A homeware brand wants a small round robot duster for people in flats with hard floors, who would like dust and hair collected daily but won't pay for a vacuum robot. It is switched on, left in a room and wanders under beds and chairs. It picks up dust on a throwaway dry sheet, which the brand will sell in packs. It must need no setting up and no charger. When it meets a wall or a chair leg it must get away by itself.

The brand has it made under contract by a toy and housewares moulder. To hold the tooling budget, moulds may open along one line only, without slides. Assembly is by hand, with screwdrivers and small presses.

The sheet stock is fixed: loose nonwoven polyester, 1 mm thick. Its outline is open. Small children live in these homes, so the cells must be out of reach without a tool, and a reversed cell must do no harm.

| Need | Target or limit |
|---|---|
| Volume | 200,000 a year |
| Factory cost, without cells | US$5 at most |
| Diameter | 260 mm at most |
| Height | 70 mm at most |
| Mass with cells | 600 g at most |
| Wiped track | 180 mm at least |
| Speed | 0.1 to 0.35 m/s |
| Blocked by a wall | away within 5 s |
| Floor joints | crosses 0.5 mm |
| Supply | four AA cells (IEC LR6), 6 V |
| Rated power | 1.5 W |
| Running time | 8 h on one set |
| Hand leaning on the top, 50 mm off centre | 100 N |
| Push at the edge of the switch control | 50 N |

# The design

The hard part is turning away from a wall for almost no money. Driving a light sheet over a floor takes little force. I expect about 430 g with cells, or 4.2 N. If the part that presses the sheet weighs about 50 g, it bears with 0.5 N and drags with perhaps 0.2 N.

**Turning away from walls**

The usual answer is two motors, bump switches and a controller. Two small 6 V motors at 0.25 A each would take 3 W, twice the rated power, and the electronics would strain a US$5 cost. So I use one motor and let the mechanics steer. Both drive wheels sit on one axle in a turret that is free to swivel. A vertical shaft drives the axle through a 1:1 mitre pair, so the shaft's angle is shared between rolling and swivelling. While the tyres grip, the turret runs straight and the body trails on two idlers. When the shell is stopped, torque rises, one tyre slips and the turret swings.

With tyres of 14 mm radius, 10 mm either side of the swivel, shaft torque T loads the harder-worked tyre with T/2 × (1/14 + 1/10). I estimate 60% of the weight on the drive wheels, about 1.3 N a tyre. At a friction of 1 it slips at T = 15 mN·m, which is a pull of 15/14 = 1.1 N. Sheet drag is far below that, so it won't swing in open floor. A half track of 20 mm would need 21 mN·m, so I keep the track narrow.

The motor is a size 130, giving 1 mN·m at 4,500 rpm. Three stages of 4, 4 and 3 make 48:1. At an assumed 71% efficiency the shaft gets 34 mN·m, against 3 mN·m for wiping and 15 for a swing. Its 94 rpm on 28 mm tyres is 0.14 m/s; the unloaded limit of 9,100 rpm is 0.28 m/s. Blocked at 94 rpm, with one tyre rolling, the turret swings at 94 × 14/24 = 55 rpm, half a turn in 0.55 s.

The gearbox sits on a deck above the turret, whose upper face is 33.8 mm from the floor. Stood upright there, the motor is 37 mm from rear boss to shaft end and reaches 70.8 mm before any shell. So it lies flat and drives a crown gear. The gearbox then ends at 53 mm and the button at 61.

**Where the weight goes**

The turret's axis is 24 mm ahead of centre and the idlers are 27 mm behind it. Four cells side by side behind the turret would centre more than 30 mm back, behind the idlers, and lift weight off the tyres. Two wells of two, left and right and 8 mm ahead of centre, put 35/51 = 69% of the cells' weight on the drive wheels. The motor lies ahead of the axle and helps too.

For strength I put the whole 100 N on the turret. Each tyre then carries 50 N, 3.15 mm outside the middle of its axle seat: 50 × 3.15 / 2.65 mm³ = 59 MPa in the 3 mm steel axle. The seats, 3 × 1.2 mm in polyamide, see 14 MPa. An acetal neck bush 12.2 mm long carries the swivel. Its lower end takes the 100 N on 27 mm², 3.7 MPa, and its flange passes it to the deck in compression.

**Keeping the sheet on the floor**

A sheet fixed under the base would lift off, or take weight from the tyres, as sheet and tyre thickness vary. Instead it hangs on a ring that lies on it by its own weight. Three posts in loose sleeves push the ring along. It can rise 2.5 mm, drop 2 mm and tilt 1.25°, and washer-head screws hold it when the robot is lifted. Six hook pads catch the nonwoven. The sheet is 210 mm across with a 124 mm hole for the turret and idlers.

**Shell, cells and switch**

The shell is 230 mm across. Its outside is about 67,000 mm², so each millimetre of ABS weighs 70 g; I hold the top at 2 mm and the fluted skirt at 2.4. Three screws from below hold it on pillars at 75 mm radius. A 100 N push midway between two pillars falls 13 mm outside the line joining them: 56 N on each, and 12 N pull on the third screw.

Each well has a door with a tongue and a captive M2.5 screw in a brass insert. Shoulders stand before every plus contact, so only a pip reaches it. Sprung leaves of nickel-plated steel press on both poles.

The central button works a latching switch on a small board. At full travel three legs land on the board and the flange on the gearbox, so a 50 N push bypasses the switch: on one leg's 9 mm² it is 5.5 MPa. The board also carries a resettable fuse (not drawn) and one keyed six-pole socket for cells, motor and lamp. The leads run through moulded forks on the base. None enters the turret, so it can turn endlessly, and none goes to the shell, so that lifts off freely.

**Making it without slides**

At 200,000 a year the housings, gears and wheels are injection moulded. With no slides, a cross-bore has to lie on a parting plane or open to one side: the gearbox splits on the motor's axis and the turret on the axle's, and the idlers' pins snap into slots from below. Flutes and strip channels open upward. Housings are ABS; the turret is polyamide for its loaded seats. Acetal runs against polyamide in every gear mesh. Axle and drive shaft are cold headed with shoulders that set the gears' positions, which wastes less steel than turning. Contacts are stamped; label, hook pads and sheet are die-cut; tyres are moulded rubber. All bearings are plain.

The turret goes together first: shaft with pinion up through the neck, gearbox with its bush lowered on, shaft gear pressed on. The two pressed gears keep the turret captive with 0.3 mm of end play. Axle and turret cover follow, then pins, middle gear, motor, crown gear and case cover. The motor's thermostat is glued on through a window in that cover. The base gets its contacts, idlers, ring and lamp, then the drive, board and button. The shell goes on next, screwed through holes in the ring, and then the cells, doors and sheet. To change cells, the user peels off the sheet and undoes two screws.

**Against the brief**

- Diameter: met, 230 mm against 260 at most. Height: met, 61 mm against 70 at most. Track: met, 210 mm against 180 at least.
- Volume: met in the choice of processes, all of which suit 200,000 a year.
- Mass: 430 g is an estimate, to be weighed; it could come to about 520 g, which raises the swing to 18 mN·m, still well under 34.
- Speed: 0.14 to 0.28 m/s by calculation, to be tested as cells run down.
- Away from a wall in 5 s: to be tested, above all on worn cells and slippery floors.
- Floor joints of 0.5 mm: to be tested. I expect a step of 2 mm to turn it back.
- Supply: met, four AA cells in series. No charger or setting up: met, the cells are throwaway and there is one button. Rated power: met by calculation, as a turn takes at most 6 V × 0.25 A = 1.5 W, lamp included, and wiping 0.7 W.
- Eight hours: 0.11 A while wiping is 0.9 Ah, well within an alkaline cell's 2 Ah or so; turns add to it, so to be tested.
- 100 N on the top: axle (59 MPa against a yield of about 200), seats (14 against about 40) and bush (3.7 against about 60) hold by calculation while both tyres share the load. A sideways lean onto one tyre, the deck with its four screws, the idlers' pins and the shell's skin are to be tested. Leaning at the back tips the robot about its idlers, and at the front about its tyres, until the base rests on the ring.
- 50 N on the button: leg stress is low, 5.5 MPa against about 40 for ABS. The board's bending, and whether the legs land before the switch bottoms, are to be tested.
- Cells out of reach: met, the doors need a screwdriver. Reversed cell: by the sizes it stops about 0.3 mm short of the plus leaf, so that is to be tested on formed contacts.
- Cost: not costed, so the US$5 isn't shown; parts, moulding and assembly must be priced before release. One motor, no sensors, plain bearings and slide-free moulds serve it.

Some weak spots stay open. The sheet must come off to change cells. About a fifth of it has no backing, because the ring needs a window for the doors. Ahead of the window and beside it, the sheet is backed across the whole track, but how well the sheet picks up dust and hair is to be tested.

**A jammed motor that keeps heating**

The fuse trips by 0.4 A and a stalled motor takes 0.43 A, so on worn cells a stall may go on. The motor then turns up to 2.2 W into heat, and openings above and below let that out. That isn't enough for a plastic robot left alone under a bed. So a bimetal thermostat sits on the motor's upper flat, in its black lead. It opens at 70 °C, whatever the state of the cells; ABS begins to soften at about 90 °C. It closes again when the motor has cooled, so a jammed robot tries again and again until it is switched off or its cells are flat. How warm motor and case get in a jam, and whether the thermostat stays closed through 8 h of wiping, are to be tested.

design.py (build123d, millimetres) builds the pieces and their assembly, and ends with product, the parts list, where each made piece names the folder of its shop programs. Its other words: bodies: what moves as one, the first standing still; joins: how the copies of a body hold; joints: a tree, each at 0 in the pose drawn; holds_by: the pair that keeps a setting, or hand, or load; lifted: off the floor for this move; stops: copies that meet at the end of a range; couples: gears, screws, belts and cables; rolls: how it runs on the floor; cables: drawn only; order: each copy with the way it comes from, and how far; show: about six seconds of the product at work; along: threaded on before the wire is fixed; yearly: how many are made in a year; spec: the ratings, loads, sizes and flows of such a product; turn: leaves its place by turning; drives: what moves each axis. Part 1 of 2:

FILE: design.py
"""A round floor duster on four AA cells, with a bump-and-go turret drive. Its front is -y; left and right are as seen from there."""

from functools import cache
from math import acos, cos, degrees, pi, radians, sin, sqrt, tan

from build123d import *


# All mouldings
WALL, RIB, DRAFT, ROOT_R, LEAD_IN, PLAY, SNUG = 1.6, 1.2, 0.6, 0.5, 0.3, 0.2, 0.05
SCREW_D, SCREW_L, PILOT_D, CLEAR_D, BOSS_D = 2.6, 8, 2.1, 2.9, 5.5  # tapping screw 2.6 x 8
HEAD_ROOM_D, COLLAR_D, COLLAR_H = 5.8, 8.4, 1.2  # a collar slips over a boss and locates its piece
PEG_D, PEG_L, STAKE_D, STAKE_H = 2.4, 3.4, 5, 1.6  # a peg's free end, and the head that is heat-staked from it

# Shell: (radius, height above the floor) of each crease, from the middle outward
SHELL_WALL = 2
SEAT, CROWN, SHOULDER, SKIRT, RIM = (50.5, 60), (84, 57.2), (104, 50.8), (114.4, 41), (115, 10)
CROWN_BULGE, SHOULDER_BULGE, CREASE_R = 0.3, 0.3, 2
FLUTES, FLUTE_W, FLUTE_DEPTH, FLUTE_Z = 54, 6.2, 0.8, 14
SKIRT_WALL = FLUTE_DEPTH + WALL
STRIP_ANGLES, CHANNEL_W, STRIP_T, SILL_Z = (90, 210, 330), 6.9, 1.5, 12
STRIP_FACE = [(CROWN[0], 56.6), (103.4, 50.1), (111.4, 42.2), (112, RIM[1])]
STRIP_PEGS = [(88, 50.6), (98, 47.2)]  # radius, and height of the staked head
STRIP_END_GAP = 0.6  # at the inner end, where the stub of its gate stands
PILLAR_R, PILLAR_ANGLES, DIMPLE_D, DIMPLE_DEPTH = 75, (30, 150, 270), 3.4, 0.3
PILLAR_Z = 45  # where the base's pillars meet the shell's bosses
LABEL_D, LABEL_HOLE_D, LABEL_T = 99, 28, 0.2
BUTTON_D, BUTTON_TOP = 24, 61
BUTTON_FLANGE_D, BUTTON_GAP, BUTTON_TRAVEL, BUTTON_LATCHED, SOCKET_DEPTH = 28, 0.4, 2.5, 1.5, 2.6
LEG_R, LEG_W, LEG_ANGLES, LEG_PIN_D, LEG_HOLE_D = 11.8, 8, (0, 180, 90), 2, 2.4  # the first two legs end in guide pins
LEG_PINS = [(side * LEG_R, 0) for side in (-1, 1)]
LAMP_D, LAMP_Z, NOTCH_W, NOTCH_TOP = 3, 13, 6, 15.5

# Sheet, and the carrier whose weight presses it on the floor
SHEET_D, SHEET_HOLE_D, SHEET_T = 210, 124, 1
PAD_R, PAD_W, PAD_L, PAD_T, PAD_CORNER_R, PADS, HOOK_BITE = 95, 12, 30, 1, 2, 6, 0.4
CARRIER_T, RAMP_L, RAMP_H, WINDOW_GAP, DRIVER_HOLE_D = 2, 3, 1.3, 1.5, 7.5
CARRIER_RISE, CARRIER_DROP, CARRIER_TILT = 2.5, 2, 1.25  # its float, in mm and degrees
GUIDE_R, GUIDE_D, WASHER_HEAD_D = 88, BOSS_D + 0.8, 8  # the sleeves of its posts, and the screw heads that it hangs on
CARRIER_TOP, PAD_Z = SHEET_T + CARRIER_T, SHEET_T - HOOK_BITE

# Base
BASE_Z = CARRIER_TOP + CARRIER_RISE
FLOOR_Z, FLAT_R, BASE_R, BASE_EDGE_Z, BASE_TOP = BASE_Z + 2, 108, 112.2, RIM[1] - PLAY, 16
RING_RIB_R, RIB_TOP, RIB_START = 96, FLOOR_Z + 4, 57
LAMP_R = BASE_R - 3  # back of the lamp's flange

# Cell wells, for AA cells to IEC LR6 (14.5 across at most, 49.2 to 50.5 long)
CELL_D, CELL_L, PIP_H, CELL_Z, CELL_X = 14.3, 50.3, 1.2, BASE_Z + 9.1, 8
WELLS, WELL_W, WELL_L, WELL_ROOF = [(-66, -8), (66, -8)], 31, 59, CELL_Z + 7.6
WELL_TOP = WELL_ROOF + WALL
SADDLE_D, SADDLE_PITCH, SADDLE_H = 14.7, 32, 3
PIP_GAP, MARK_Y, MARK_L, MARK_W, MARK_DEPTH = 6.2, 9, 6, 1.2, 0.4  # the gap passes a plus pip (5.5) but no minus pole (7)
LEDGE, DOOR_GAP, DOOR_SCREW_Y, DOOR_CUP_D, KEEPER_Z = 2, 0.25, -36, 8.7, BASE_Z + 4
DOOR_SCREW_D, DOOR_SCREW_L, INSERT_D, INSERT_L, KEEPER_D, KEEPER_T = 2.5, 6, 3.5, 4, 5, 0.5
INSERT_Z, INSERT_HOLE_L = KEEPER_Z + KEEPER_T, INSERT_L + 1.5
TONGUE_W, TONGUE_L, TONGUE_TOP = 10, 2.2, FLOOR_Z + WALL
DOOR_SLIDE = TONGUE_L + 0.6
CONTACT_T, CONTACT_BEND_R, LEAF_W, LEAF_LEAN, TAIL_LEAN, TAIL_L = 0.25, 1, 5, 15, 40, 3
LEAF_FREE = 5  # degrees that a leaf stands further in without its cell
CELL_SHIFT = 0.35  # each cell lies off centre, so its minus leaf is bent further and holds it against its shoulders
PLUS_Y = CELL_L / 2 - CELL_SHIFT
SHOULDER_Y, CELL_ROOM = PLUS_Y - PIP_H + SNUG, 50  # a cell's body lies between shoulders and stops this far apart
FOOT_Y, FOOT_L, FOOT_W, FOOT_R, CONTACT_HOLE_D = 19.5, 8, 11, 0.8, PEG_D + PLAY
TAB_Y, TAB_W, TAB_H, TAB_HOLE_D, TAB_HOLE_Z = -6.3, 4, 5.8, 1.4, 3.9

# Running gear
SHAFT_D, JOURNAL_D, TIGHT = 2, 3, 0.02  # steel pins and shaft ends; the axle and the drive shaft's middle; the press on a knurl
RUN_D, PRESS_D = SHAFT_D + PLAY, SHAFT_D - TIGHT
IDLERS, IDLER_D, IDLER_W, IDLER_HUB_W, IDLER_PIN_L = [(-35, 27), (35, 27)], 30, 6.5, 8, 20
IDLER_Z, HOOD_R = IDLER_D / 2, IDLER_D / 2 + 1.5
PIN_MOUTH, PIN_THROAT, FINGER_X, FINGER_W, FINGER_T = 3.2, 1.4, 8.4, 2.6, 1.4
FINGER_TOP = IDLER_Z - 0.8
TYRE_D, TYRE_W, TREAD_CROWN, WHEEL_D, BEAD_D, BEAD_W = 28, 3.6, 0.6, 23, 24.2, 1.6
WHEEL_X, WHEEL_HUB_D = 10, 6.2  # the half track is well under the tyre's radius, so a blocked turret swings on until it is free
AXLE_Z, AXLE_L, TYRE_STRETCH = TYRE_D / 2, 26, 1.02
TURRET_Y, TURRET_D, TURRET_Z, TURRET_TOP, TURRET_GAP = -24, 52, 3.5, 31, 1
CHAMBER_W, CHAMBER_L, TURRET_SCREWS = 12.5, 13.5, [(0, -17.5), (0, 17.5)]
NECK_D, NECK_LAND, THRUST_Z, BUSH_TOP = 6, 4.5, 26.7, 38.9
NECK_BUSH_D, NECK_FLANGE_D = 9, 11.6
SHAFT_BUSH_D, SHAFT_BUSH_L, SHAFT_FLANGE_D, FLANGE_T, KEY_W, KEY_H = 4.6, 2.7, 7, 1, 1.6, 2.2

# Gears: (teeth, module, profile shift); 4 x 4 x 3 = 48 to 1 to the drive shaft, and a mitre pair on to the axle
MOTOR_PINION, CROWN_TEETH = (10, 0.5, 0.3), 40
CROWN_PINION, MIDDLE_WHEEL = (10, 0.6, 0.35), (40, 0.6, -0.35)
MIDDLE_PINION, SHAFT_WHEEL = (10, 0.8, 0.35), (30, 0.8, -0.35)
MITRE_TEETH, MITRE_MODULE, MITRE_TOE, MITRE_D, MITRE_BACK = 12, 0.9, 2 / 3, 11.8, 6  # the toe is a share of the cone distance
PRESSURE_ANGLE, BACKLASH, TIP_LAND, CROWN_FACE = radians(20), 0.1, 0.22, (0.99, 1.13)
GEAR_W, HUB_D, CROWN_DISC = 2.6, 4.4, 1.4
MIDDLE_Y = -(MIDDLE_PINION[0] + SHAFT_WHEEL[0]) * SHAFT_WHEEL[1] / 2
CROWN_Y = MIDDLE_Y - (CROWN_PINION[0] + MIDDLE_WHEEL[0]) * MIDDLE_WHEEL[1] / 2
SHAFT_GEAR_Z, MIDDLE_GEAR_Z, MIDDLE_WHEEL_Z, CROWN_GEAR_Z, HUB_TOP = 39.1, 38.8, 42.7, 42.3, 48.8
SHAFT_Z, SHAFT_L, PINION_TOP, SHAFT_HUB_TOP = 19, 32, 24.5, 45.7
GEAR_PIN_Z, GEAR_PIN_L = 35.2, 16
THRUST_GAP = 0.1  # behind each mitre gear
GEAR_SEAT_D, AXLE_COLLAR_D, AXLE_COLLAR_X, AXLE_COLLAR_W, AXLE_HUB_D = 3.4, 4.6, -0.5, 1.5, 5.7
GEAR_SEAT_X, AXLE_COLLAR_END = LEAD_IN - MITRE_BACK, AXLE_COLLAR_X + AXLE_COLLAR_W

# The shafts' steps, as (diameter, from, to). Each gear is pressed up to a shoulder, and each wheel to the end of its blind bore.
SHAFT_STEPS = [(SHAFT_D, SHAFT_Z, PINION_TOP), (JOURNAL_D, PINION_TOP, SHAFT_GEAR_Z), (SHAFT_D, SHAFT_GEAR_Z, SHAFT_Z + SHAFT_L)]
AXLE_STEPS = [(JOURNAL_D, -AXLE_L / 2, GEAR_SEAT_X), (GEAR_SEAT_D, GEAR_SEAT_X, AXLE_COLLAR_X), (AXLE_COLLAR_D, AXLE_COLLAR_X, AXLE_COLLAR_END), (JOURNAL_D, AXLE_COLLAR_END, AXLE_L / 2)]
SHAFT_KNURLS = [(SHAFT_Z + 0.6, PINION_TOP - 0.6), (SHAFT_GEAR_Z + 0.6, SHAFT_HUB_TOP - 0.6)]
AXLE_KNURLS = [(0.6 - AXLE_L / 2, 1.5 - WHEEL_X), (GEAR_SEAT_X + 0.5, AXLE_COLLAR_X - 0.5), (WHEEL_X - 1.5, AXLE_L / 2 - 0.6)]

# Gearbox, measured from the turret's axis; its motor seats are those of a size 130 motor
MOTOR_D, MOTOR_H, MOTOR_L, NOSE_D, NOSE_L, TAIL_BOSS_D, TAIL_BOSS_L, MOTOR_SHAFT_L = 20, 15, 25, 6.15, 1.6, 10, 2.5, 9.5
MOTOR_X, MOTOR_Z, MOTOR_PINION_X, MOTOR_PINION_W = 17.6, 43.8, 8.4, 5
MOTOR_TAB_X, MOTOR_TAB_Y, MOTOR_TAB_H = 23, 2.5, 4
DECK_Z, SHAFT_BUSH_Z = TURRET_TOP + TURRET_GAP, SHAFT_HUB_TOP + PLAY + FLANGE_T
DECK_TOP, CASE_ROOF = DECK_Z + 1.8, MOTOR_Z + MOTOR_H / 2 + 0.1
CASE_TOP, CASE_R, CASE_FRONT = CASE_ROOF + WALL, 13.2, CROWN_Y - 12.2
CASE_SCREWS = [(-20, -6), (20, -6), (-14, CROWN_Y - 14), (30, CROWN_Y - 17)]
VENT_W, VENT_L = 10, 10
THERMOSTAT_W, THERMOSTAT_L, THERMOSTAT_H, THERMOSTAT_X = 6.5, 16, 3.5, MOTOR_X + 5.5  # it lies across the motor's upper flat
THERMOSTAT_PITCH, THERMOSTAT_LEG_L, THERMOSTAT_LEG_Z = 3.5, 3, 2.7  # its legs pass over the cover's roof
MOUNT_R, MOUNT_ANGLES = 36, (40, 140, 225, 345)  # all clear of board and motor

# Board, switch and socket (JST PH, six poles at 2.0 pitch)
SWITCH_W, SWITCH_H, PLUNGER, PLUNGER_H, SWITCH_PITCH, SWITCH_ROWS = 8, 8, (3, 2.5), 5.5, 2.5, 5.4
BOARD_W, BOARD_FRONT, BOARD_REAR, BOARD_T, BOARD_R = 46, -8, 22, 1.6, 2
BOARD_TOP = BUTTON_TOP - WALL - PLUNGER_H - SWITCH_H
BOARD_Z = BOARD_TOP - BOARD_T
BOARD_SCREWS, BOARD_PEGS, BOARD_PEG_D = [(-17.5, -1), (17.5, -1)], [(-19, 17), (19, 17)], 2
SOCKET_W, SOCKET_H, SOCKET_BACK, SOCKET_FRONT, SOCKET_PITCH, PLUG_OUT = 13.9, 4.8, 1.35, 6.25, 2, 2
PAIR_X, SOCKET_Y = {"lamp": -4, "cells": 0, "motor": 4}, BOARD_REAR - SOCKET_FRONT  # the middle of each pair of poles
POLES = 2 * len(PAIR_X)
SWITCH_HOLE_D, SOCKET_HOLE_D, LEAD_D = 0.9, 0.75, 1.2
SWITCH_PINS = [(column * SWITCH_PITCH, row * SWITCH_ROWS / 2) for row in (1, -1) for column in (-1, 0, 1)]

# Cable forks, each of which pinches two leads: (x, y, heading, height of its root)
FORK_GAP, FORK_L, FORK_H = 2 * LEAD_D - 0.2, 4, 9.5
LAMP_FORKS = [(-40, -32, 0, FLOOR_Z), (-30, -74, 35, FLOOR_Z)]
HOOD_FORKS = [(x, y, 90, IDLER_Z + HOOD_R + WALL / 2) for x, y in IDLERS]
MOTOR_FORK = (54, -14, 0, WELL_TOP - WALL / 2)

ON_BASE = (Align.CENTER, Align.CENTER, Align.MIN)
CUT = Mode.SUBTRACT


# ---------------------------------------------------------------- features that many pieces share


def polar(radius, angle):
    return radius * cos(radians(angle)), radius * sin(radians(angle))


def around(angles, radius=0):
    """Places about the z axis, each with its x pointing outward."""
    return Locations(*[Rot(0, 0, angle) * Pos(radius, 0) for angle in angles])


def post(d, start, end, draft=DRAFT, mode=Mode.ADD):
    """A round post or hole, d across at height start, that grows by its draft toward end (or shrinks, if that is negative)."""
    height = abs(end - start)
    radii = [d / 2, d / 2 + height * tan(radians(draft))][:: 1 if end > start else -1]
    with Locations((0, 0, min(start, end))):
        if draft:
            Cone(*radii, height, align=ON_BASE, mode=mode)
        else:
            Cylinder(d / 2, height, align=ON_BASE, mode=mode)


def block(width, length, radius, start, end, draft=DRAFT, mode=Mode.ADD):
    """Like post, with a rectangle whose corners have that radius."""
    height = abs(end - start)
    grow = max(height * tan(radians(draft)), 0)
    with BuildPart() as body:
        with BuildSketch():
            if radius:
                RectangleRounded(width + 2 * grow, length + 2 * grow, radius + grow)
            else:
                Rectangle(width + 2 * grow, length + 2 * grow)
        extrude(amount=height, taper=abs(draft))
    wide, narrow = (end, start) if draft > 0 else (start, end)
    add(Location((0, 0, wide), (0 if narrow > wide else 180, 0, 0)) * body.part, mode=mode)


def rib(start, end, top, root, thickness=RIB):
    """A drafted rib along x."""
    with Locations(((start + end) / 2, 0)):
        block(abs(end - start), thickness, 0, top, root)


def bore(d, mouth, end, draft=0):
    """A hole with a lead-in at its mouth."""
    post(d, mouth, end, -draft, CUT)
    post(d + 2 * LEAD_IN, mouth, mouth + (1 if end > mouth else -1) * (LEAD_IN + 0.1), -45, CUT)


def pilot(mouth, end):
    """The hole for a tapping screw, which has its size half way down the thread."""
    bore(PILOT_D + (SCREW_L - WALL) * tan(radians(DRAFT)), mouth, end, DRAFT)


def collar(face, way):
    """A collar on a screwed face, which points up (1) or down (-1) and takes the end of a boss."""
    post(COLLAR_D, face, face + way * COLLAR_H, 0)
    bore(BOSS_D + PLAY, face + way * COLLAR_H, face)


def half_seat(d, start, end, y, z, mode=CUT):
    """A round seat along x."""
    with Locations(Location(((start + end) / 2, y, z), (0, 90, 0))):
        Cylinder(d / 2, abs(end - start), mode=mode)


def stake(face, way, staked):
    """The end of a peg beyond the face that it holds: a staked head, or the plain end of equal volume that is moulded."""
    if staked:
        post(STAKE_D, face, face + way * STAKE_H, -45)
    else:
        post(PEG_D, face, face + way * PEG_L, -DRAFT)


def dimple():
    """A shallow round hollow in the face z = 0."""
    radius = (DIMPLE_D**2 / 4 + DIMPLE_DEPTH**2) / (2 * DIMPLE_DEPTH)
    with Locations(Location((0, 0, radius - DIMPLE_DEPTH), (90, 0, 0))):
        Sphere(radius, mode=CUT)


def inward(line, depths):
    """A line of (radius, height), running outward and down, with each stretch moved toward the inside by its depth."""
    points = [Vector(*p) for p in line]
    normals = [Vector((b - a).Y, -(b - a).X).normalized() for a, b in zip(points, points[1:])]
    moved = [points[0] + Vector(0, depths[0] / normals[0].Y)]
    for point, m, n, u, v in zip(points[1:], normals, normals[1:], depths, depths[1:]):
        moved.append(point + Vector(u * n.Y - v * m.Y, v * m.X - u * n.X) / m.cross(n).Z)
    moved.append(points[-1] + Vector(depths[-1] / normals[-1].X, 0))
    return [(p.X, p.Y) for p in moved]


def ending(line, height):
    """A line of (radius, height) whose last stretch stops at that height."""
    (r0, z0), (r1, z1) = line[-2:]
    return [*line[:-1], (r0 + (r1 - r0) * (height - z0) / (z1 - z0), height)]


# ---------------------------------------------------------------- shell and what sits in it

SHELL_OUTSIDE = [(0, SEAT[1]), SEAT, CROWN, SHOULDER, SKIRT, RIM]
SHELL_INSIDE = inward(SHELL_OUTSIDE, [SHELL_WALL] * 4 + [SKIRT_WALL])
SHELL_MIDDLE = inward(SHELL_OUTSIDE, [SHELL_WALL / 2] * 4 + [SKIRT_WALL - 0.6])
CHANNEL_FLOOR = inward(STRIP_FACE, [STRIP_T] * 3)
CHANNEL_BACK = inward(STRIP_FACE, [STRIP_T + WALL] * 3)
BUTTON_FLANGE_TOP = CASE_TOP + BUTTON_TRAVEL + RIB - BUTTON_TOP  # from the button's face


def band(outline, width):
    """A radial band of that outline; it is so wide at the rim, and its flanks have draft."""
    top = BUTTON_TOP + 5
    with BuildPart() as body:
        with BuildSketch(Plane.XZ):
            Polygon(*outline, align=None)
        extrude(amount=width, both=True)
        block(4 * RIM[0], width, 0, RIM[1], top, mode=Mode.INTERSECT)
    return body.part


def channel():
    """The room that a strip's channel takes from the shell. It ends on a sill, so that the rim's band runs on unbroken."""
    return band([*ending(CHANNEL_FLOOR, SILL_Z), (RIM[0] + 2, SILL_Z), (RIM[0] + 2, BUTTON_TOP), (CROWN[0], BUTTON_TOP)], CHANNEL_W)


def flute():
    with BuildPart() as body:
        with Locations((RIM[0], 0)):
            block(8 * FLUTE_DEPTH, FLUTE_W, 0, FLUTE_Z, SHOULDER[1])
        with BuildSketch(Plane.XZ):
            lean = (RIM[0] - SKIRT[0]) / (SKIRT[1] - RIM[1])
            floor = RIM[0] - FLUTE_DEPTH
            Polygon((0, RIM[1]), (floor, RIM[1]), (floor - lean * (SEAT[1] - RIM[1]), SEAT[1]), (0, SEAT[1]), align=None)
        add(Rot(0, 0, 180) * revolve(axis=Axis.Z, mode=Mode.PRIVATE), mode=CUT)
    return body.part


def strip_peg_holes():
    for radius, height in STRIP_PEGS:
        with around(STRIP_ANGLES, radius):
            post(PEG_D + PLAY, height, SEAT[1], mode=CUT)


def lamp_notch(mode=CUT):
    with Locations((0, -RIM[0] + 1)):
        block(NOTCH_W, 6, 0, NOTCH_TOP, RIM[1], 2, mode)


def make_shell():
    with BuildPart() as shell:
        with BuildSketch(Plane.XZ) as section:
            with BuildLine():
                for line in (SHELL_OUTSIDE, SHELL_INSIDE):
                    Line(line[0], line[1])
                    SagittaArc(line[1], line[2], CROWN_BULGE)
                    SagittaArc(line[2], line[3], SHOULDER_BULGE)
                    Polyline(*line[3:])
                Line(SHELL_OUTSIDE[0], SHELL_INSIDE[0])
                Line(SHELL_OUTSIDE[-1], SHELL_INSIDE[-1])
            make_face()
            for crease in (CROWN, SHOULDER, SHELL_INSIDE[3], SHELL_INSIDE[4]):
                fillet(section.vertices().sort_by_distance(crease)[0], CREASE_R)
        revolve(axis=Axis.Z)

        with around([STRIP_ANGLES[0] + k * 360 / FLUTES for k in range(FLUTES) if k % (FLUTES // len(STRIP_ANGLES))]):
            add(flute(), mode=CUT)

        # Channels for the strips: the wall steps inward behind each.
        start = CROWN[0] - WALL
        with around(STRIP_ANGLES):
            add(band([(start + 0.3, CHANNEL_BACK[0][1]), *CHANNEL_BACK, *SHELL_MIDDLE[:1:-1], (start, SHELL_MIDDLE[2][1])], CHANNEL_W + 2 * WALL))
            for radius, height in STRIP_PEGS:
                with Locations((radius, 0)):
                    post(BOSS_D, height, height + 2.6, 1)
            add(channel(), mode=CUT)
        strip_peg_holes()

        # Screw bosses with their gussets, and the dimples over them.
        over_boss = SEAT[1] + (CROWN[1] - SEAT[1]) * (PILLAR_R - SEAT[0]) / (CROWN[0] - SEAT[0]) + 0.8 * CROWN_BULGE
        with around(PILLAR_ANGLES, PILLAR_R):
            post(BOSS_D, PILLAR_Z, over_boss - 1)
            with around((0, 90)):
                rib(-BOSS_D, BOSS_D, PILLAR_Z + 6, over_boss - 1.4, 1)
            pilot(PILLAR_Z, over_boss - SHELL_WALL - 0.5)
            with Locations((0, 0, over_boss)):
                dimple()

        # A collar lengthens the button's hole, so that the cap stays in it at full travel.
        collar_foot = BUTTON_TOP + BUTTON_FLANGE_TOP + LEAD_IN
        post(BUTTON_FLANGE_D - 0.6, collar_foot, SEAT[1] - SHELL_WALL, 3)
        bore(BUTTON_D + 2 * BUTTON_GAP, collar_foot, SEAT[1])
        lamp_notch()
    return shell.part


def strip_height(radius):
    return STRIP_FACE[0][1] - STRIP_SLOPE * (radius - CROWN[0])


STRIP_SLOPE = (STRIP_FACE[0][1] - STRIP_FACE[1][1]) / (STRIP_FACE[1][0] - STRIP_FACE[0][0])
STRIP_DIMPLE = Plane((STRIP_PEGS[0][0], 0, strip_height(STRIP_PEGS[0][0])), x_dir=(0, 1, 0), z_dir=(STRIP_SLOPE, 0, 1))


def make_strip(staked=True):
    with BuildPart() as strip:
        foot = [ending(line, SILL_Z + PLAY)[-1] for line in (STRIP_FACE, CHANNEL_FLOOR)]
        head = [(line[0][0] + STRIP_END_GAP, line[0][1] - STRIP_SLOPE * STRIP_END_GAP) for line in (STRIP_FACE, CHANNEL_FLOOR)]
        add(band([head[0], *STRIP_FACE[1:-1], *foot, *CHANNEL_FLOOR[-2:0:-1], head[1]], CHANNEL_W - 0.3))
        for radius, height in STRIP_PEGS:
            with Locations((radius, 0)):
                post(PEG_D, height, strip_height(radius) - 1)
                stake(height, -1, staked)
        with Locations(STRIP_DIMPLE):
            dimple()
    return strip.part


def make_label():
    with BuildPart() as label:
        with BuildSketch():
            Circle(LABEL_D / 2)
            Circle(LABEL_HOLE_D / 2, mode=CUT)
        extrude(amount=LABEL_T)
    return label.part


def make_button():
    """Its origin is the middle of its face. The shell's collar and two pins in the board guide it, and its flange keeps it in.
    At full travel three legs land on the board and the flange's front on the gearbox, so the switch bears no more than its spring."""
    flange_foot, leg_foot = BUTTON_FLANGE_TOP - RIB, BOARD_TOP + BUTTON_TRAVEL - BUTTON_TOP
    with BuildPart() as button:
        post(BUTTON_D, 0, flange_foot, 1)
        fillet(button.edges().sort_by(Axis.Z)[-1], 0.6)
        post(BUTTON_FLANGE_D, BUTTON_FLANGE_TOP, flange_foot, 0)
        post(BUTTON_D - 2 * WALL, -WALL, flange_foot, 1, CUT)
        stem_end = -WALL - SOCKET_DEPTH
        post(BOSS_D + 0.5, stem_end, -WALL, 1)
        fillet([edge for edge in button.edges().filter_by(GeomType.CIRCLE) if abs(edge.center().Z + WALL) < 0.01], ROOT_R)
        with around((0, 90)):
            rib(-BUTTON_D / 2 + 1, BUTTON_D / 2 - 1, -WALL - 2, -WALL, 1)
        with around(LEG_ANGLES, LEG_R):
            block(WALL, LEG_W, 0.4, leg_foot, flange_foot)
        pin_tip = BOARD_Z - 0.6 - BUTTON_TOP
        with Locations(*LEG_PINS):
            post(LEG_PIN_D, pin_tip, flange_foot)
            post(LEG_PIN_D, pin_tip, pin_tip - 0.5, -45)
        socket = [size - SNUG for size in PLUNGER]
        block(*socket, 0, stem_end, -WALL, 0, CUT)
        block(socket[0] + 2 * LEAD_IN, socket[1] + 2 * LEAD_IN, 0, stem_end, stem_end + LEAD_IN, -45, CUT)
    return button.part


# ---------------------------------------------------------------- base

TURRET_WELL_D = TURRET_D + 2 * TURRET_GAP
TURRET_WELL_TOP = DECK_Z - 0.3
DOOR_TOP = BASE_Z + WALL
HOOD_W = IDLER_HUB_W + 3 * PLAY
DISH = [(0, BASE_Z), (FLAT_R, BASE_Z), (BASE_R, BASE_EDGE_Z)]


def hood(wall):
    """An idler's pocket, or with a wall the hood over it."""
    radius = HOOD_R + wall
    with BuildPart() as body:
        with BuildSketch(Plane.YZ):
            with BuildLine():
                side = Line((radius + 0.3, BASE_Z), (radius, IDLER_Z))
                arch = TangentArc(side @ 1, (-radius, IDLER_Z), tangent=side % 1)
                Polyline(arch @ 1, (-radius - 0.3, BASE_Z), side @ 0)
            make_face()
        extrude(amount=HOOD_W, both=True)
        block(HOOD_W + 2 * wall, 4 * radius, 0, IDLER_Z + radius, BASE_Z, mode=Mode.INTERSECT)
    return body.part


def pin_way():
    """The way of an idler's pin: a slot that narrows between the snap fingers, and round seats in the hood."""
    with BuildPart() as way:
        with BuildSketch(Plane.YZ):
            Polygon((-PIN_MOUTH / 2, BASE_Z), (PIN_MOUTH / 2, BASE_Z), (PIN_THROAT / 2, FINGER_TOP), (-PIN_THROAT / 2, FINGER_TOP), align=None)
        extrude(amount=IDLER_PIN_L / 2 + 0.4, both=True)
        with BuildSketch(Plane.YZ):
            seat = IDLER_Z - (RUN_D - SHAFT_D) / 2
            with BuildLine():
                Polyline((-RUN_D / 2, seat), (-PIN_MOUTH / 2, BASE_Z), (PIN_MOUTH / 2, BASE_Z), (RUN_D / 2, seat))
                ThreePointArc((RUN_D / 2, seat), (0, seat + RUN_D / 2), (-RUN_D / 2, seat))
            make_face()
        extrude(amount=HOOD_W / 2 + WALL + 0.4, both=True)
    return way.part


def saddles(width, root, way):
    """Two ribs across a well's roof (way -1) or door (way 1), with a round seat for each cell."""
    with BuildPart() as ribs:
        with GridLocations(0, SADDLE_PITCH, 1, 2):
            block(width, RIB, 0, root + way * SADDLE_H, root)
        with Locations(*[Location((side * CELL_X, 0, CELL_Z), (90, 0, 0)) for side in (-1, 1)]):
            Cylinder(SADDLE_D / 2, WELL_L, mode=CUT)
    add(ribs.part)


def end_ribs(x, face, foot):
    """Two ribs on a well's end wall, one on each side of the leaf at x, with a lead-in at their foot."""
    back = WELL_L / 2 + 0.5
    with BuildPart() as key:
        with BuildSketch(Plane.YZ):
            Polygon((face, WELL_ROOF), (face + 0.1, foot + 2), (face + 1.6, foot), (back, foot), (back, WELL_ROOF), align=None)
        extrude(amount=WALL, both=True)
        block(RIB, 2 * WELL_L, 0, foot, WELL_ROOF, mode=Mode.INTERSECT)
    root = RIB + 2 * (WELL_ROOF - foot) * tan(radians(DRAFT))
    with Locations((x, 0)), GridLocations(PIP_GAP + root, 0, 2, 1):
        add(key.part)


def pole_keys():
    """Shoulders at the plus end of the left cell. They stand before the leaf, which only a pip can reach: a reversed cell stays dead."""
    end_ribs(-CELL_X, SHOULDER_Y, CELL_Z - 4.5)


def cell_stops():
    """Stops at the minus end of the right cell. In a knock or a fall they catch the cell before its leaf takes a set."""
    end_ribs(CELL_X, CELL_ROOM - SHOULDER_Y, CELL_Z)


def pole_marks():
    """A plus and a minus in the roof over the left cell."""
    with Locations((-CELL_X, MARK_Y), (-CELL_X, -MARK_Y), Location((-CELL_X, MARK_Y, 0), (0, 0, 90))):
        block(MARK_L, MARK_W, 0, WELL_ROOF, WELL_ROOF + MARK_DEPTH, 0)


def door_outline(gap):
    with BuildSketch() as outline:
        RectangleRounded(WELL_W + 2 * (LEDGE - gap), WELL_L + 2 * (LEDGE - gap), 3 - gap)
        with Locations((0, DOOR_SCREW_Y + 4)):
            SlotCenterToCenter(8, DOOR_CUP_D + 2 * (DOOR_GAP - gap), rotation=90)
    return outline.sketch


@cache
def base_hollows():
    """All that is hollowed from the base's underside."""
    with BuildPart() as hollows:
        with Locations((0, TURRET_Y)):
            post(TURRET_WELL_D, TURRET_WELL_TOP - 0.5, BASE_Z)
            with around(MOUNT_ANGLES, MOUNT_R):
                post(CLEAR_D, DECK_Z - SCREW_L - WALL, BASE_Z)
        with around(PILLAR_ANGLES, PILLAR_R):
            post(HEAD_ROOM_D, PILLAR_Z - WALL, BASE_Z, 1)
        with around(PILLAR_ANGLES, GUIDE_R):
            post(GUIDE_D, RIB_TOP, BASE_Z, 1)
            post(GUIDE_D + 4 * LEAD_IN, BASE_Z, BASE_Z + 2 * LEAD_IN, -45)
        with Locations(*IDLERS):
            add(hood(0))
            add(pin_way())
        with Locations(*WELLS):
            block(WELL_W, WELL_L, 1, WELL_ROOF, BASE_Z)
            with around((0, 180)):
                pole_marks()
            add(Pos(0, 0, BASE_Z) * extrude(door_outline(0), WALL, mode=Mode.PRIVATE))
            with Locations((0, WELL_L / 2)):
                block(TONGUE_W + 4 * PLAY, 2 * LEDGE, 0, TONGUE_TOP + 0.5, BASE_Z, 0)
            with Locations((0, DOOR_SCREW_Y)):
                post(DOOR_CUP_D + 2 * DOOR_GAP, DOOR_TOP, INSERT_Z, -1)
                post(INSERT_D, INSERT_Z, INSERT_Z + INSERT_HOLE_L, 0)
                post(INSERT_D + 2 * LEAD_IN, INSERT_Z, INSERT_Z + LEAD_IN, -45)
    return hollows.part


def make_base(staked=True):
    with BuildPart() as base:
        with BuildSketch(Plane.XZ):
            inside = BASE_R - SHELL_WALL
            Polygon(*DISH, (BASE_R - 0.12, BASE_TOP), (inside + 0.1, BASE_TOP), (inside, BASE_EDGE_Z + 0.7), (FLAT_R - 0.8, FLOOR_Z),
                    (RING_RIB_R + 0.7, FLOOR_Z), (RING_RIB_R + 0.6, RIB_TOP), (RING_RIB_R - 0.6, RIB_TOP), (RING_RIB_R - 0.7, FLOOR_Z), (0, FLOOR_Z), align=None)
        revolve(axis=Axis.Z)
        with around(PILLAR_ANGLES):
            rib(RIB_START, RING_RIB_R, RIB_TOP, FLOOR_Z)
        with around((60, 120, 235, 305)):
            rib(RIB_START + 8, RING_RIB_R, RIB_TOP, FLOOR_Z)
        with around((90,)):
            rib(TURRET_Y + TURRET_WELL_D / 2 + 1, RING_RIB_R, RIB_TOP, FLOOR_Z)

        # The turret's well, and the posts that carry the drive.
        with Locations((0, TURRET_Y)):
            post(TURRET_WELL_D + 2 * WALL, TURRET_WELL_TOP, FLOOR_Z)
            with around(MOUNT_ANGLES):
                rib(TURRET_WELL_D / 2, MOUNT_R, DECK_Z - 3, FLOOR_Z)
            with around(MOUNT_ANGLES, MOUNT_R):
                post(BOSS_D, DECK_Z, FLOOR_Z)
                pilot(DECK_Z, DECK_Z - SCREW_L)
            post(TURRET_WELL_D + 1, TURRET_WELL_TOP, TURRET_WELL_TOP - 0.5, -45, CUT)

        # Hollow pillars, through which the shell is screwed on from below.
        with around(PILLAR_ANGLES, PILLAR_R):
            post(HEAD_ROOM_D + 2 * WALL, PILLAR_Z, FLOOR_Z, 1)
            with around((90,)):
                rib(-9, 9, BASE_TOP, FLOOR_Z)
            collar(PILLAR_Z, 1)
            post(CLEAR_D, PILLAR_Z, PILLAR_Z - WALL, 0, CUT)

        # Sleeves for the carrier's posts.
        with around(PILLAR_ANGLES, GUIDE_R):
            post(GUIDE_D + 2 * WALL, RIB_TOP, FLOOR_Z, 1)

        # Idler hoods, with snap fingers and an end stop for each end of the pin.
        with Locations(*IDLERS):
            add(hood(WALL))
            with around((0, 180)):
                with Locations((FINGER_X, 0)):
                    with BuildPart(mode=Mode.PRIVATE) as fingers:
                        with BuildSketch(Plane.YZ):
                            root, tip = PIN_MOUTH / 2 + FINGER_T, PIN_THROAT / 2 + FINGER_T
                            Polygon((-root, FLOOR_Z), (root, FLOOR_Z), (tip, FINGER_TOP), (-tip, FINGER_TOP), align=None)
                        extrude(amount=FINGER_W, both=True)
                        block(FINGER_W, 4 * root, 0, FINGER_TOP, FLOOR_Z, mode=Mode.INTERSECT)
                    add(fingers.part)
                with Locations((IDLER_PIN_L / 2 + 0.85 + RIB / 2, 0)):
                    block(RIB, 6, 0, IDLER_Z + 1.5, FLOOR_Z)

        # Cell wells, with the rebates of their doors and the bosses of the inserts.
        with Locations(*WELLS):
            block(WELL_W + 2 * WALL, WELL_L + 2 * WALL, 1 + WALL, WELL_TOP, FLOOR_Z)
            add(Pos(0, 0, FLOOR_Z) * extrude(door_outline(-WALL), DOOR_TOP + WALL - FLOOR_Z, mode=Mode.PRIVATE))
            with Locations((0, DOOR_SCREW_Y)):
                post(DOOR_CUP_D + 2 * WALL, INSERT_Z + WALL, FLOOR_Z, 1)
                post(2 * INSERT_D, INSERT_Z + INSERT_HOLE_L + WALL, INSERT_Z)
                with around((90,)):
                    rib(0, -DOOR_SCREW_Y - WELL_L / 2 - 1, INSERT_Z + INSERT_L, INSERT_Z)
            with Locations((0, WELL_L / 2 + LEDGE + WALL)):
                block(TONGUE_W + 4 * PLAY, 2 * WALL, 0, FLOOR_Z, TONGUE_TOP + 0.5, 0, CUT)

        add(base_hollows(), mode=CUT)

        with Locations(*WELLS):
            block(RIB, WELL_L - 14, 0, CELL_Z, WELL_ROOF)
            saddles(WELL_W + 1, WELL_ROOF, -1)
            with around((0, 180)):
                pole_keys()
                cell_stops()
            with GridLocations(2 * CELL_X, 2 * PLUS_Y + 2.2, 2, 2):
                block(LEAF_W + 1, 3.8, 0.5, WELL_ROOF, WELL_TOP, 0, CUT)
            with Locations((-CELL_X, FOOT_Y), (CELL_X, FOOT_Y)), GridLocations(FOOT_W + RIB + PLAY, 0, 2, 1):
                block(RIB, FOOT_L - 1, 0, WELL_TOP, WELL_TOP + 1, -10)  # guides that keep an end contact square
            with GridLocations(2 * CELL_X, 2 * FOOT_Y, 2, 2):
                post(PEG_D, WELL_TOP, WELL_TOP + CONTACT_T, 0)
                stake(WELL_TOP + CONTACT_T, 1, staked)

        with Locations(*[Location((x, y, root), (0, 0, heading)) for x, y, heading, root in (*LAMP_FORKS, *HOOD_FORKS, MOTOR_FORK)]):
            with GridLocations(FORK_GAP + RIB, 0, 2, 1):
                block(RIB, FORK_L, 0.4, FORK_H, 0)
            block(FORK_GAP + 2 * LEAD_IN, 2 * FORK_L, 0, FORK_H, FORK_H - 2 * LEAD_IN, -45, CUT)

        # Notches that clock the shell by its channels, and the lamp's seat.
        with around(STRIP_ANGLES, CHANNEL_BACK[-1][0] - 0.5 + 5):
            block(10, CHANNEL_W + 2 * WALL + 0.6, 0, BASE_EDGE_Z, BASE_TOP, 1, CUT)
        with around((270,)):
            half_seat(LAMP_D + 0.1, BASE_R - 3, BASE_R + 1, 0, LAMP_Z)
            with Locations((BASE_R - 1, 0)):
                block(4, LAMP_D + 0.1, 0, LAMP_Z, BASE_TOP, 5, CUT)
            rib(LAMP_R - RIB - 0.1, LAMP_R - 0.1, LAMP_Z - 0.6, FLOOR_Z, LAMP_D)
    return base.part


def make_door():
    with BuildPart() as door:
        extrude(Pos(0, 0, BASE_Z) * door_outline(DOOR_GAP), WALL)
        block(RIB, SADDLE_PITCH, 0, DOOR_TOP + 2, DOOR_TOP)
        saddles(WELL_W - 2, DOOR_TOP, 1)
        edge = WELL_L / 2 + LEDGE - DOOR_GAP
        with BuildSketch(Plane.YZ):
            under = FLOOR_Z + 0.1
            Polygon((edge - WALL, DOOR_TOP), (edge, DOOR_TOP), (edge, under), (edge + TONGUE_L - 0.5, under), (edge + TONGUE_L, under + 0.5),
                    (edge + TONGUE_L, TONGUE_TOP), (edge - WALL, TONGUE_TOP), align=None)
        extrude(amount=TONGUE_W / 2, both=True)
        with Locations((0, DOOR_SCREW_Y)):
            post(DOOR_CUP_D, DOOR_TOP, INSERT_Z, -2)
            post(HEAD_ROOM_D, BASE_Z, KEEPER_Z - WALL, -1, CUT)
            post(CLEAR_D, BASE_Z, KEEPER_Z, 0, CUT)
            post(KEEPER_D + PLAY, KEEPER_Z, INSERT_Z, 5, CUT)
    return door.part


def make_carrier():
    """A ring that lies on the sheet by its own weight. The base only pushes it along, by three posts that are free to rise and tilt."""
    outer, inner, edge = SHEET_D / 2, SHEET_HOLE_D / 2, SHEET_T + RAMP_H
    top = RIB_TOP + CARRIER_DROP
    with BuildPart() as carrier:
        with BuildSketch(Plane.XZ):
            Polygon((inner, SHEET_T), (outer, SHEET_T), (outer + RAMP_L, edge), (outer + RAMP_L - 0.05, CARRIER_TOP),
                    (inner - RAMP_L + 0.05, CARRIER_TOP), (inner - RAMP_L, edge), align=None)
        revolve(axis=Axis.Z)

        # A window through which doors and cells come out; a door first slides forward off its tongue.
        x, y = WELLS[1]
        with BuildSketch(Plane.XY.offset(SHEET_T)):
            with Locations((0, y - DOOR_SLIDE / 2)):
                RectangleRounded(2 * (x + LEDGE + WINDOW_GAP) + WELL_W, WELL_L + 2 * (LEDGE + WINDOW_GAP) + DOOR_SLIDE, 4)
            with Locations(*WELLS), Locations((0, DOOR_SCREW_Y - DOOR_SLIDE + 4)):
                SlotCenterToCenter(8, DOOR_CUP_D + 2 * WINDOW_GAP, rotation=90)
        extrude(amount=CARRIER_T, mode=CUT)
        with around(PILLAR_ANGLES, PILLAR_R):
            post(DRIVER_HOLE_D, SHEET_T, CARRIER_TOP, 1, CUT)  # for the shell's screws

        with around(PILLAR_ANGLES, GUIDE_R):
            post(BOSS_D, top - LEAD_IN, CARRIER_TOP)
            post(BOSS_D, top - LEAD_IN, top, -45)
        roots = [e for e in carrier.edges().filter_by(GeomType.CIRCLE) if abs(e.center().Z - CARRIER_TOP) < 0.01 and abs(e.radius - BOSS_D / 2) < 0.3]
        fillet(roots, LEAD_IN)
        with around(PILLAR_ANGLES, GUIDE_R):
            pilot(top, CARRIER_TOP)

        # Recesses from which only the pads' hooks stand out, into the sheet.
        with PolarLocations(PAD_R, PADS):
            block(PAD_W + 1, PAD_L + 1, PAD_CORNER_R + 0.5, SHEET_T, PAD_Z + PAD_T, 0, CUT)
    return carrier.part


def make_hook_pad():
    with BuildPart() as pad:
        with BuildSketch():
            RectangleRounded(PAD_W, PAD_L, PAD_CORNER_R)
        extrude(amount=PAD_T)
    return pad.part


def make_sheet():
    with BuildPart() as sheet:
        with BuildSketch():
            Circle(SHEET_D / 2)
            Circle(SHEET_HOLE_D / 2, mode=CUT)
        extrude(amount=SHEET_T)
    return sheet.part


# ---------------------------------------------------------------- cell contacts; their origin lies under the middle of the foot

CONTACT_MID_R = CONTACT_BEND_R + CONTACT_T / 2


def leaf_line():
    """Knee, nose and tip of a leaf's middle line as (y, z), with the nose on a plus pole."""
    centre = Vector(PLUS_Y - FOOT_Y + CONTACT_BEND_R + CONTACT_T, CELL_Z - WELL_TOP)
    nose = centre - Vector(*polar(CONTACT_MID_R / cos(radians(TAIL_LEAN + LEAF_LEAN) / 2), (TAIL_LEAN - LEAF_LEAN) / 2))
    drop = CONTACT_T / 2 - nose.Y
    return nose + Vector(drop * tan(radians(LEAF_LEAN)), drop), nose, nose + Vector(*polar(TAIL_L, TAIL_LEAN - 90))


def bent_strip(corners, width):
    with BuildPart() as strip:
        with BuildSketch(Plane.YZ):
            with BuildLine():
                FilletPolyline((0, CONTACT_T / 2), *corners, radius=CONTACT_MID_R)
            trace(line_width=CONTACT_T)
        extrude(amount=width / 2, both=True)
    return strip.part


def make_end_contact():
    with BuildPart() as contact:
        block(FOOT_W, FOOT_L, FOOT_R, 0, CONTACT_T, 0)
        add(bent_strip(leaf_line(), LEAF_W))
        add(bent_strip([(TAB_Y, CONTACT_T / 2), (TAB_Y, TAB_H)], TAB_W))
        Cylinder(CONTACT_HOLE_D / 2, 1, mode=CUT)
        with Locations(Location((0, TAB_Y, TAB_HOLE_Z), (90, 0, 0))):
            Cylinder(TAB_HOLE_D / 2, 1, mode=CUT)
    return contact.part


def make_bridge_contact():
    with BuildPart() as contact:
        block(FOOT_W + 2 * CELL_X, FOOT_L, FOOT_R, 0, CONTACT_T, 0)
        with GridLocations(2 * CELL_X, 0, 2, 1):
            add(bent_strip(leaf_line(), LEAF_W))
            Cylinder(CONTACT_HOLE_D / 2, 1, mode=CUT)
    return contact.part


# ---------------------------------------------------------------- gears; each has a tooth on +x


def half_tooth(gear, radius):
    """Half the angle that an involute tooth takes at that radius."""
    teeth, module, shift = gear
    angle = acos(min(teeth * module / 2 * cos(PRESSURE_ANGLE) / radius, 1))
    return (pi / 2 + 2 * shift * tan(PRESSURE_ANGLE) - BACKLASH / 2 / module) / teeth + tan(PRESSURE_ANGLE) - PRESSURE_ANGLE - tan(angle) + angle


def root_radius(gear):
    teeth, module, shift = gear
    return module * (teeth / 2 + shift - 1.25)


def spur(gear, start, end):
    """An involute spur gear between two heights."""
    teeth, module, shift = gear
    root, tip = root_radius(gear), module * (teeth / 2 + shift + 1)
    while 2 * tip * half_tooth(gear, tip) < TIP_LAND:
        tip -= 0.02
    flank = max(root, teeth * module / 2 * cos(PRESSURE_ANGLE))

    def point(radius, side):
        return polar(radius, side * degrees(half_tooth(gear, radius)))

    with BuildSketch() as tooth:
        with BuildLine():
            for side in (-1, 1):
                ThreePointArc(*[point(radius, side) for radius in (flank, (2 * flank + tip) / 3 + 0.1, tip)])
            RadiusArc(point(tip, 1), point(tip, -1), tip)
            Polyline(point(flank, -1), point(root - 0.3, -1), point(root - 0.3, 1), point(flank, 1))
        make_face()
    with BuildSketch(Plane.XY.offset(start)) as outline:
        with PolarLocations(0, teeth):
            add(tooth.sketch)
        Circle(root)
    extrude(outline.sketch, end - start, dir=(0, 0, 1))


def crown_back(pinion):
    """From the pinion's axis to the roots of the crown's teeth."""
    teeth, module, shift = pinion
    return module * (teeth / 2 + shift + 1.25)


def crown(pinion, teeth):
    """A crown wheel whose pinion has its axis in z = 0; the teeth point down, and their pressure angle rises outward."""
    pitch_radius, root = teeth * pinion[1] / 2, crown_back(pinion)
    tip = root - 2.25 * pinion[1]
    with BuildPart() as tooth:
        for radius in (share * pitch_radius for share in CROWN_FACE):
            rolling = radius * pinion[0] / teeth
            slope = tan(acos(pitch_radius * cos(PRESSURE_ANGLE) / radius))
            half = pi * radius / teeth - rolling * half_tooth(pinion, rolling) - BACKLASH / 2
            with BuildSketch(Plane.YZ.offset(radius)):
                Polygon(*[(side * (half + (z - rolling) * slope), z) for side, z in ((-1, tip), (1, tip), (1, root), (-1, root))], align=None)
        loft(ruled=True)
    post(2 * CROWN_FACE[1] * pitch_radius + 0.3, root, root + CROWN_DISC, 0)
    with PolarLocations(0, teeth):
        add(tooth.part)


MITRE_CONE = MITRE_TEETH * MITRE_MODULE / sqrt(2)  # from the apex to the heel
MITRE_FRONT = MITRE_TOE * (MITRE_CONE + 1.25 * MITRE_MODULE) / sqrt(2)  # from the apex to the face inside the teeth


def mitre():
    """A straight mitre gear with its apex at the origin and its teeth pointing down; they have the involute of the back cone."""
    gear = (MITRE_TEETH * sqrt(2), MITRE_MODULE, 0)
    root, tip = root_radius(gear), MITRE_CONE + MITRE_MODULE
    flank = MITRE_CONE * cos(PRESSURE_ANGLE)
    with BuildPart() as tooth:
        for share in (MITRE_TOE, 1.2):
            reach = share * MITRE_CONE * sqrt(2)
            with BuildSketch(Plane((0, 0, reach), x_dir=(1, 0, -1), z_dir=(1, 0, 1))):
                with BuildLine():
                    flanks = [ThreePointArc(*[polar(share * r, side * degrees(half_tooth(gear, r))) for r in (flank, MITRE_CONE, tip)]) for side in (-1, 1)]
                    Line(flanks[0] @ 1, flanks[1] @ 1)
                    Polyline(flanks[0] @ 0, *[(share * (root - 0.4), (f @ 0).Y) for f in flanks], flanks[1] @ 0)
                make_face()
        loft(ruled=True)
        post(MITRE_D, 0, MITRE_BACK, 0, Mode.INTERSECT)
    slope = (MITRE_CONE - 1.25 * MITRE_MODULE) / (MITRE_CONE + 1.25 * MITRE_MODULE)
    with Locations((0, 0, MITRE_FRONT)):
        Cone(slope * MITRE_FRONT, slope * MITRE_BACK, MITRE_BACK - MITRE_FRONT, align=ON_BASE)
    with PolarLocations(0, MITRE_TEETH):
        add(tooth.part)


def web(gear, face):
    """Cores a wheel out from its upper face, between hub and rim."""
    with BuildSketch(Plane.XY.offset(face)) as ring:
        Circle(root_radius(gear) - 1.4)
        Circle(HUB_D / 2, mode=CUT)
    extrude(ring.sketch, -GEAR_W / 2, mode=CUT)


def through_bore(d, start, end):
    bore(d, start, end)
    bore(d, end, start)


def make_motor_pinion():
    with BuildPart() as pinion:
        spur(MOTOR_PINION, 0, MOTOR_PINION_W)
        bore(PRESS_D, MOTOR_PINION_W, 0)
    return pinion.part


def make_crown_gear():
    """Its origin is where the motor's axis crosses its own."""
    with BuildPart() as gear:
        crown(MOTOR_PINION, CROWN_TEETH)
        spur(CROWN_PINION, CROWN_GEAR_Z - MOTOR_Z, crown_back(MOTOR_PINION))
        post(HUB_D, crown_back(MOTOR_PINION), HUB_TOP - MOTOR_Z, 0)
        through_bore(RUN_D, CROWN_GEAR_Z - MOTOR_Z, HUB_TOP - MOTOR_Z)
    return gear.part


def make_middle_gear():
    step, top = MIDDLE_WHEEL_Z - MIDDLE_GEAR_Z, HUB_TOP - MIDDLE_GEAR_Z
    with BuildPart() as gear:
        spur(MIDDLE_PINION, 0, step)
        spur(MIDDLE_WHEEL, step, step + GEAR_W)
        web(MIDDLE_WHEEL, step + GEAR_W)
        post(HUB_D, step + GEAR_W, top, -1)
        through_bore(RUN_D, 0, top)
    return gear.part


def make_shaft_gear():
    width, top = GEAR_W + 0.4, SHAFT_HUB_TOP - SHAFT_GEAR_Z
    with BuildPart() as gear:
        spur(SHAFT_WHEEL, 0, width)
        web(SHAFT_WHEEL, width)
        post(HUB_D, width, top, -1)
        bore(PRESS_D, 0, top)
    return gear.part


def make_shaft_pinion():
    """Its origin is where the axle's axis crosses its own. Its hub bears the teeth's thrust on the foot of the turret's neck."""
    top = PINION_TOP - AXLE_Z
    with BuildPart() as pinion:
        mitre()
        post(BOSS_D, MITRE_BACK, top, -1)
        bore(PRESS_D, top, MITRE_FRONT)
    return pinion.part

def make_axle_gear():
    """Its origin is where the drive shaft's axis crosses its own. A boss on its back bears the teeth's thrust on the chamber's wall."""
    back = CHAMBER_W / 2 - THRUST_GAP
    with BuildPart() as gear:
        mitre()
        post(AXLE_HUB_D, MITRE_BACK, back, 0)
        post(AXLE_HUB_D, MITRE_FRONT, -AXLE_COLLAR_X, -DRAFT)
        bore(GEAR_SEAT_D - TIGHT, -AXLE_COLLAR_X, back)
    return gear.part


# ---------------------------------------------------------------- shafts, wheels and turret


def rod(d, start, end, edge=LEAD_IN):
    with BuildPart() as body:
        post(d, start, end, 0)
        chamfer(body.edges().filter_by(GeomType.CIRCLE), edge)
    return body.part


def stepped_profile(steps):
    """Half the section of a stepped shaft with chamfered ends, as (radius, height)."""
    corners = [(d / 2, z) for d, start, end in steps for z in (start, end)]
    (r0, z0), (r1, z1) = corners[0], corners[-1]
    return [(0, z0), (r0 - LEAD_IN, z0), (r0, z0 + LEAD_IN), *corners[1:-1], (r1, z1 - LEAD_IN), (r1 - LEAD_IN, z1), (0, z1)]


def stepped_shaft(steps):
    with BuildPart() as shaft:
        with BuildSketch(Plane.XZ):
            Polygon(*stepped_profile(steps), align=None)
        revolve(axis=Axis.Z)
    return shaft.part


def make_drive_shaft():
    """Its shoulders set the swivel's end play, and its upper knurl passes freely through the turret's bearing."""
    return stepped_shaft(SHAFT_STEPS)


def make_axle():
    """The gear's seat is thicker than the ends, so the gear passes freely over the wheel's knurl."""
    return stepped_shaft(AXLE_STEPS)


def mirrored_ring(*half):
    """Revolves a section of which the half above z = 0 is given."""
    with BuildSketch(Plane.XZ) as section:
        Polygon(*half, *[(r, -z) for r, z in half[::-1] if z], align=None)
    revolve(section.sketch, Axis.Z)


def round_web(wheel):
    """Rounds the corners where a wheel's web meets hub and rim."""
    fillet([edge for edge in wheel.edges().filter_by(GeomType.CIRCLE) if abs(abs(edge.center().Z) - WALL / 2) < 0.01], ROOT_R)


def make_wheel():
    """Its z points outward. It is pressed on until the axle's end meets the floor of its bore."""
    hub, rim, side = WHEEL_HUB_D / 2, WHEEL_D / 2, TYRE_W / 2
    inner, floor = CHAMBER_W / 2 + RIB + PLAY - WHEEL_X, AXLE_L / 2 - WHEEL_X
    with BuildPart() as wheel:
        mirrored_ring((0, WALL / 2), (rim - WALL, WALL / 2), (rim - WALL + 0.1, side), (rim - LEAD_IN, side), (rim, side - LEAD_IN), (rim, BEAD_W / 2), (BEAD_D / 2, BEAD_W / 4))
        post(2 * hub, -WALL / 2, inner, -1)
        post(2 * hub, WALL / 2, floor + WALL, -1)
        round_web(wheel)
        bore(JOURNAL_D - TIGHT, inner, floor)
    return wheel.part


def make_tyre():
    """Its tread is crowned, so that it bears on one point and swings with little scrub."""
    seat, groove, side = WHEEL_D / 2 / TYRE_STRETCH, BEAD_D / 2 / TYRE_STRETCH, TYRE_W / 2
    with BuildPart() as tyre:
        with BuildSketch(Plane.XZ):
            with BuildLine():
                half = [(groove, BEAD_W / 4), (seat, BEAD_W / 2), (seat, side), (TYRE_D / 2 - TREAD_CROWN, side)]
                Polyline(*[(r, -z) for r, z in half[::-1]], *half)
                ThreePointArc(half[-1], (TYRE_D / 2, 0), (half[-1][0], -side))
            make_face()
        revolve(axis=Axis.Z)
    return tyre.part


def make_idler():
    hub, rim, side = BOSS_D / 2, IDLER_D / 2, IDLER_W / 2
    with BuildPart() as idler:
        with BuildSketch(Plane.XZ):
            with BuildLine():
                half = [(0, IDLER_HUB_W / 2), (hub - 0.1, IDLER_HUB_W / 2), (hub, WALL / 2), (rim - 2.1, WALL / 2), (rim - 2, side), (rim - 0.7, side)]
                Polyline(*[(r, -z) for r, z in half[::-1]], *half)
                ThreePointArc(half[-1], (rim, 0), (half[-1][0], -side))
            make_face()
        revolve(axis=Axis.Z)
        round_web(idler)
        through_bore(RUN_D, -IDLER_HUB_W / 2, IDLER_HUB_W / 2)
    return idler.part


def make_neck_bush():
    """The swivel's bearing. It is pressed up into the gearbox, and passes the wheels' load from its lower end to its flange under the deck."""
    with BuildPart() as bush:
        post(NECK_FLANGE_D, DECK_Z, DECK_Z - WALL, 0)
        post(NECK_BUSH_D + SNUG, DECK_Z - WALL, THRUST_Z, -DRAFT)
        post(NECK_BUSH_D + SNUG, DECK_Z, BUSH_TOP, -DRAFT)
        chamfer(bush.faces().sort_by(Axis.Z)[-1].edges(), LEAD_IN)
        bore(NECK_D + PLAY, THRUST_Z, BUSH_TOP, DRAFT)
    return bush.part


def make_shaft_bush():
    """Its flange lies under z = 0, and a key on +x keeps it from turning."""
    seat = SHAFT_BUSH_D - PLAY
    with BuildPart() as bush:
        post(SHAFT_FLANGE_D, 0, -FLANGE_T, 0)
        post(seat, 0, SHAFT_BUSH_L, 0)
        post(seat, SHAFT_BUSH_L, SHAFT_BUSH_L + LEAD_IN, -45)
        with Locations((SHAFT_BUSH_D / 2 + 0.3, 0)):
            block(WALL, KEY_W - PLAY, 0, 0, KEY_H - PLAY, -3)
        bore(RUN_D, -FLANGE_T, SHAFT_BUSH_L + 1)
    return bush.part


def turret_cup(end):
    """What both halves of the turret have between the axle and their closed end: wall, gear chamber and axle seats."""
    inner_end = end + (WALL if end < AXLE_Z else -WALL)
    with BuildPart() as cup:
        post(TURRET_D, AXLE_Z, end, -1)
        post(TURRET_D - 2 * WALL, AXLE_Z, inner_end, -1, CUT)
        for height, radius in ((end, WALL + ROOT_R), (inner_end, ROOT_R)):
            fillet([edge for edge in cup.edges().filter_by(GeomType.CIRCLE) if abs(edge.center().Z - height) < 0.01], radius)
    add(cup.part)
    block(CHAMBER_W + 2 * RIB, CHAMBER_L + 2 * RIB, 2, AXLE_Z, inner_end)
    block(CHAMBER_W, CHAMBER_L, 0.8, AXLE_Z, inner_end, -DRAFT, CUT)
    half_seat(JOURNAL_D + PLAY, -WHEEL_X, WHEEL_X, 0, AXLE_Z)


NECK_FOOT = PINION_TOP + THRUST_GAP


def make_turret():
    """Its neck stands in a pocket between the wheels, so that the swivel's bearing is twice as long as it is wide."""
    roof = TURRET_TOP - WALL
    with BuildPart() as turret:
        turret_cup(TURRET_TOP)
        block(CHAMBER_W + 1, CHAMBER_L + 1, 1, THRUST_Z - WALL, roof, 0)
        block(CHAMBER_W, CHAMBER_L, 0.8, THRUST_Z, TURRET_TOP, mode=CUT)
        post(NECK_D, THRUST_Z, BUSH_TOP - PLAY, -DRAFT)
        chamfer(turret.faces().sort_by(Axis.Z)[-1].edges(), LEAD_IN)
        fillet(turret.edges().filter_by(GeomType.CIRCLE).sort_by_distance((0, 0, THRUST_Z))[0], LEAD_IN)
        post(NECK_D, NECK_FOOT, THRUST_Z - WALL)
        bore(JOURNAL_D + PLAY, NECK_FOOT, NECK_FOOT + NECK_LAND)
        post(JOURNAL_D + PLAY, NECK_FOOT + NECK_LAND, BUSH_TOP, mode=CUT)
        with around((90, 270)):
            rib(CHAMBER_L / 2 + 0.5, TURRET_D / 2 - 1, AXLE_Z + 2 * COLLAR_H, roof)
        with Locations(*TURRET_SCREWS):
            post(BOSS_D, AXLE_Z, roof)
            pilot(AXLE_Z, roof - 1)
    return turret.part


def turret_screw_wells(mode):
    with Locations(*TURRET_SCREWS):
        post(HEAD_ROOM_D, TURRET_Z, AXLE_Z - WALL, -1, mode)


def make_turret_cover():
    with BuildPart() as cover:
        turret_cup(TURRET_Z)
        with Locations(*TURRET_SCREWS):
            post(COLLAR_D, AXLE_Z, TURRET_Z + WALL)
            collar(AXLE_Z, 1)
            post(CLEAR_D, TURRET_Z, AXLE_Z, 0, CUT)
        turret_screw_wells(CUT)
        with GridLocations(2 * WHEEL_X, 0, 2, 1):
            block(TYRE_W + 1.2, TYRE_D - 4.4, 1, TURRET_Z, TURRET_Z + WALL, 0, CUT)
    return cover.part


# ---------------------------------------------------------------- gearbox

MOTOR_END = MOTOR_X + MOTOR_L
BOARD_SEATS = [[(x, y - TURRET_Y) for x, y in places] for places in (BOARD_SCREWS, BOARD_PEGS)]


def case_outside(start, end, draft):
    with Locations((0, (CASE_FRONT + CASE_R) / 2)):
        block(2 * (CASE_R + WALL), CASE_R - CASE_FRONT + 2 * WALL, CASE_R + WALL - 0.8, start, end, draft)
    with Locations(((MOTOR_END + PLAY + WALL) / 2, CROWN_Y)):
        block(MOTOR_END + PLAY + WALL, MOTOR_D + 2 * (PLAY + WALL), 2, start, end, draft)
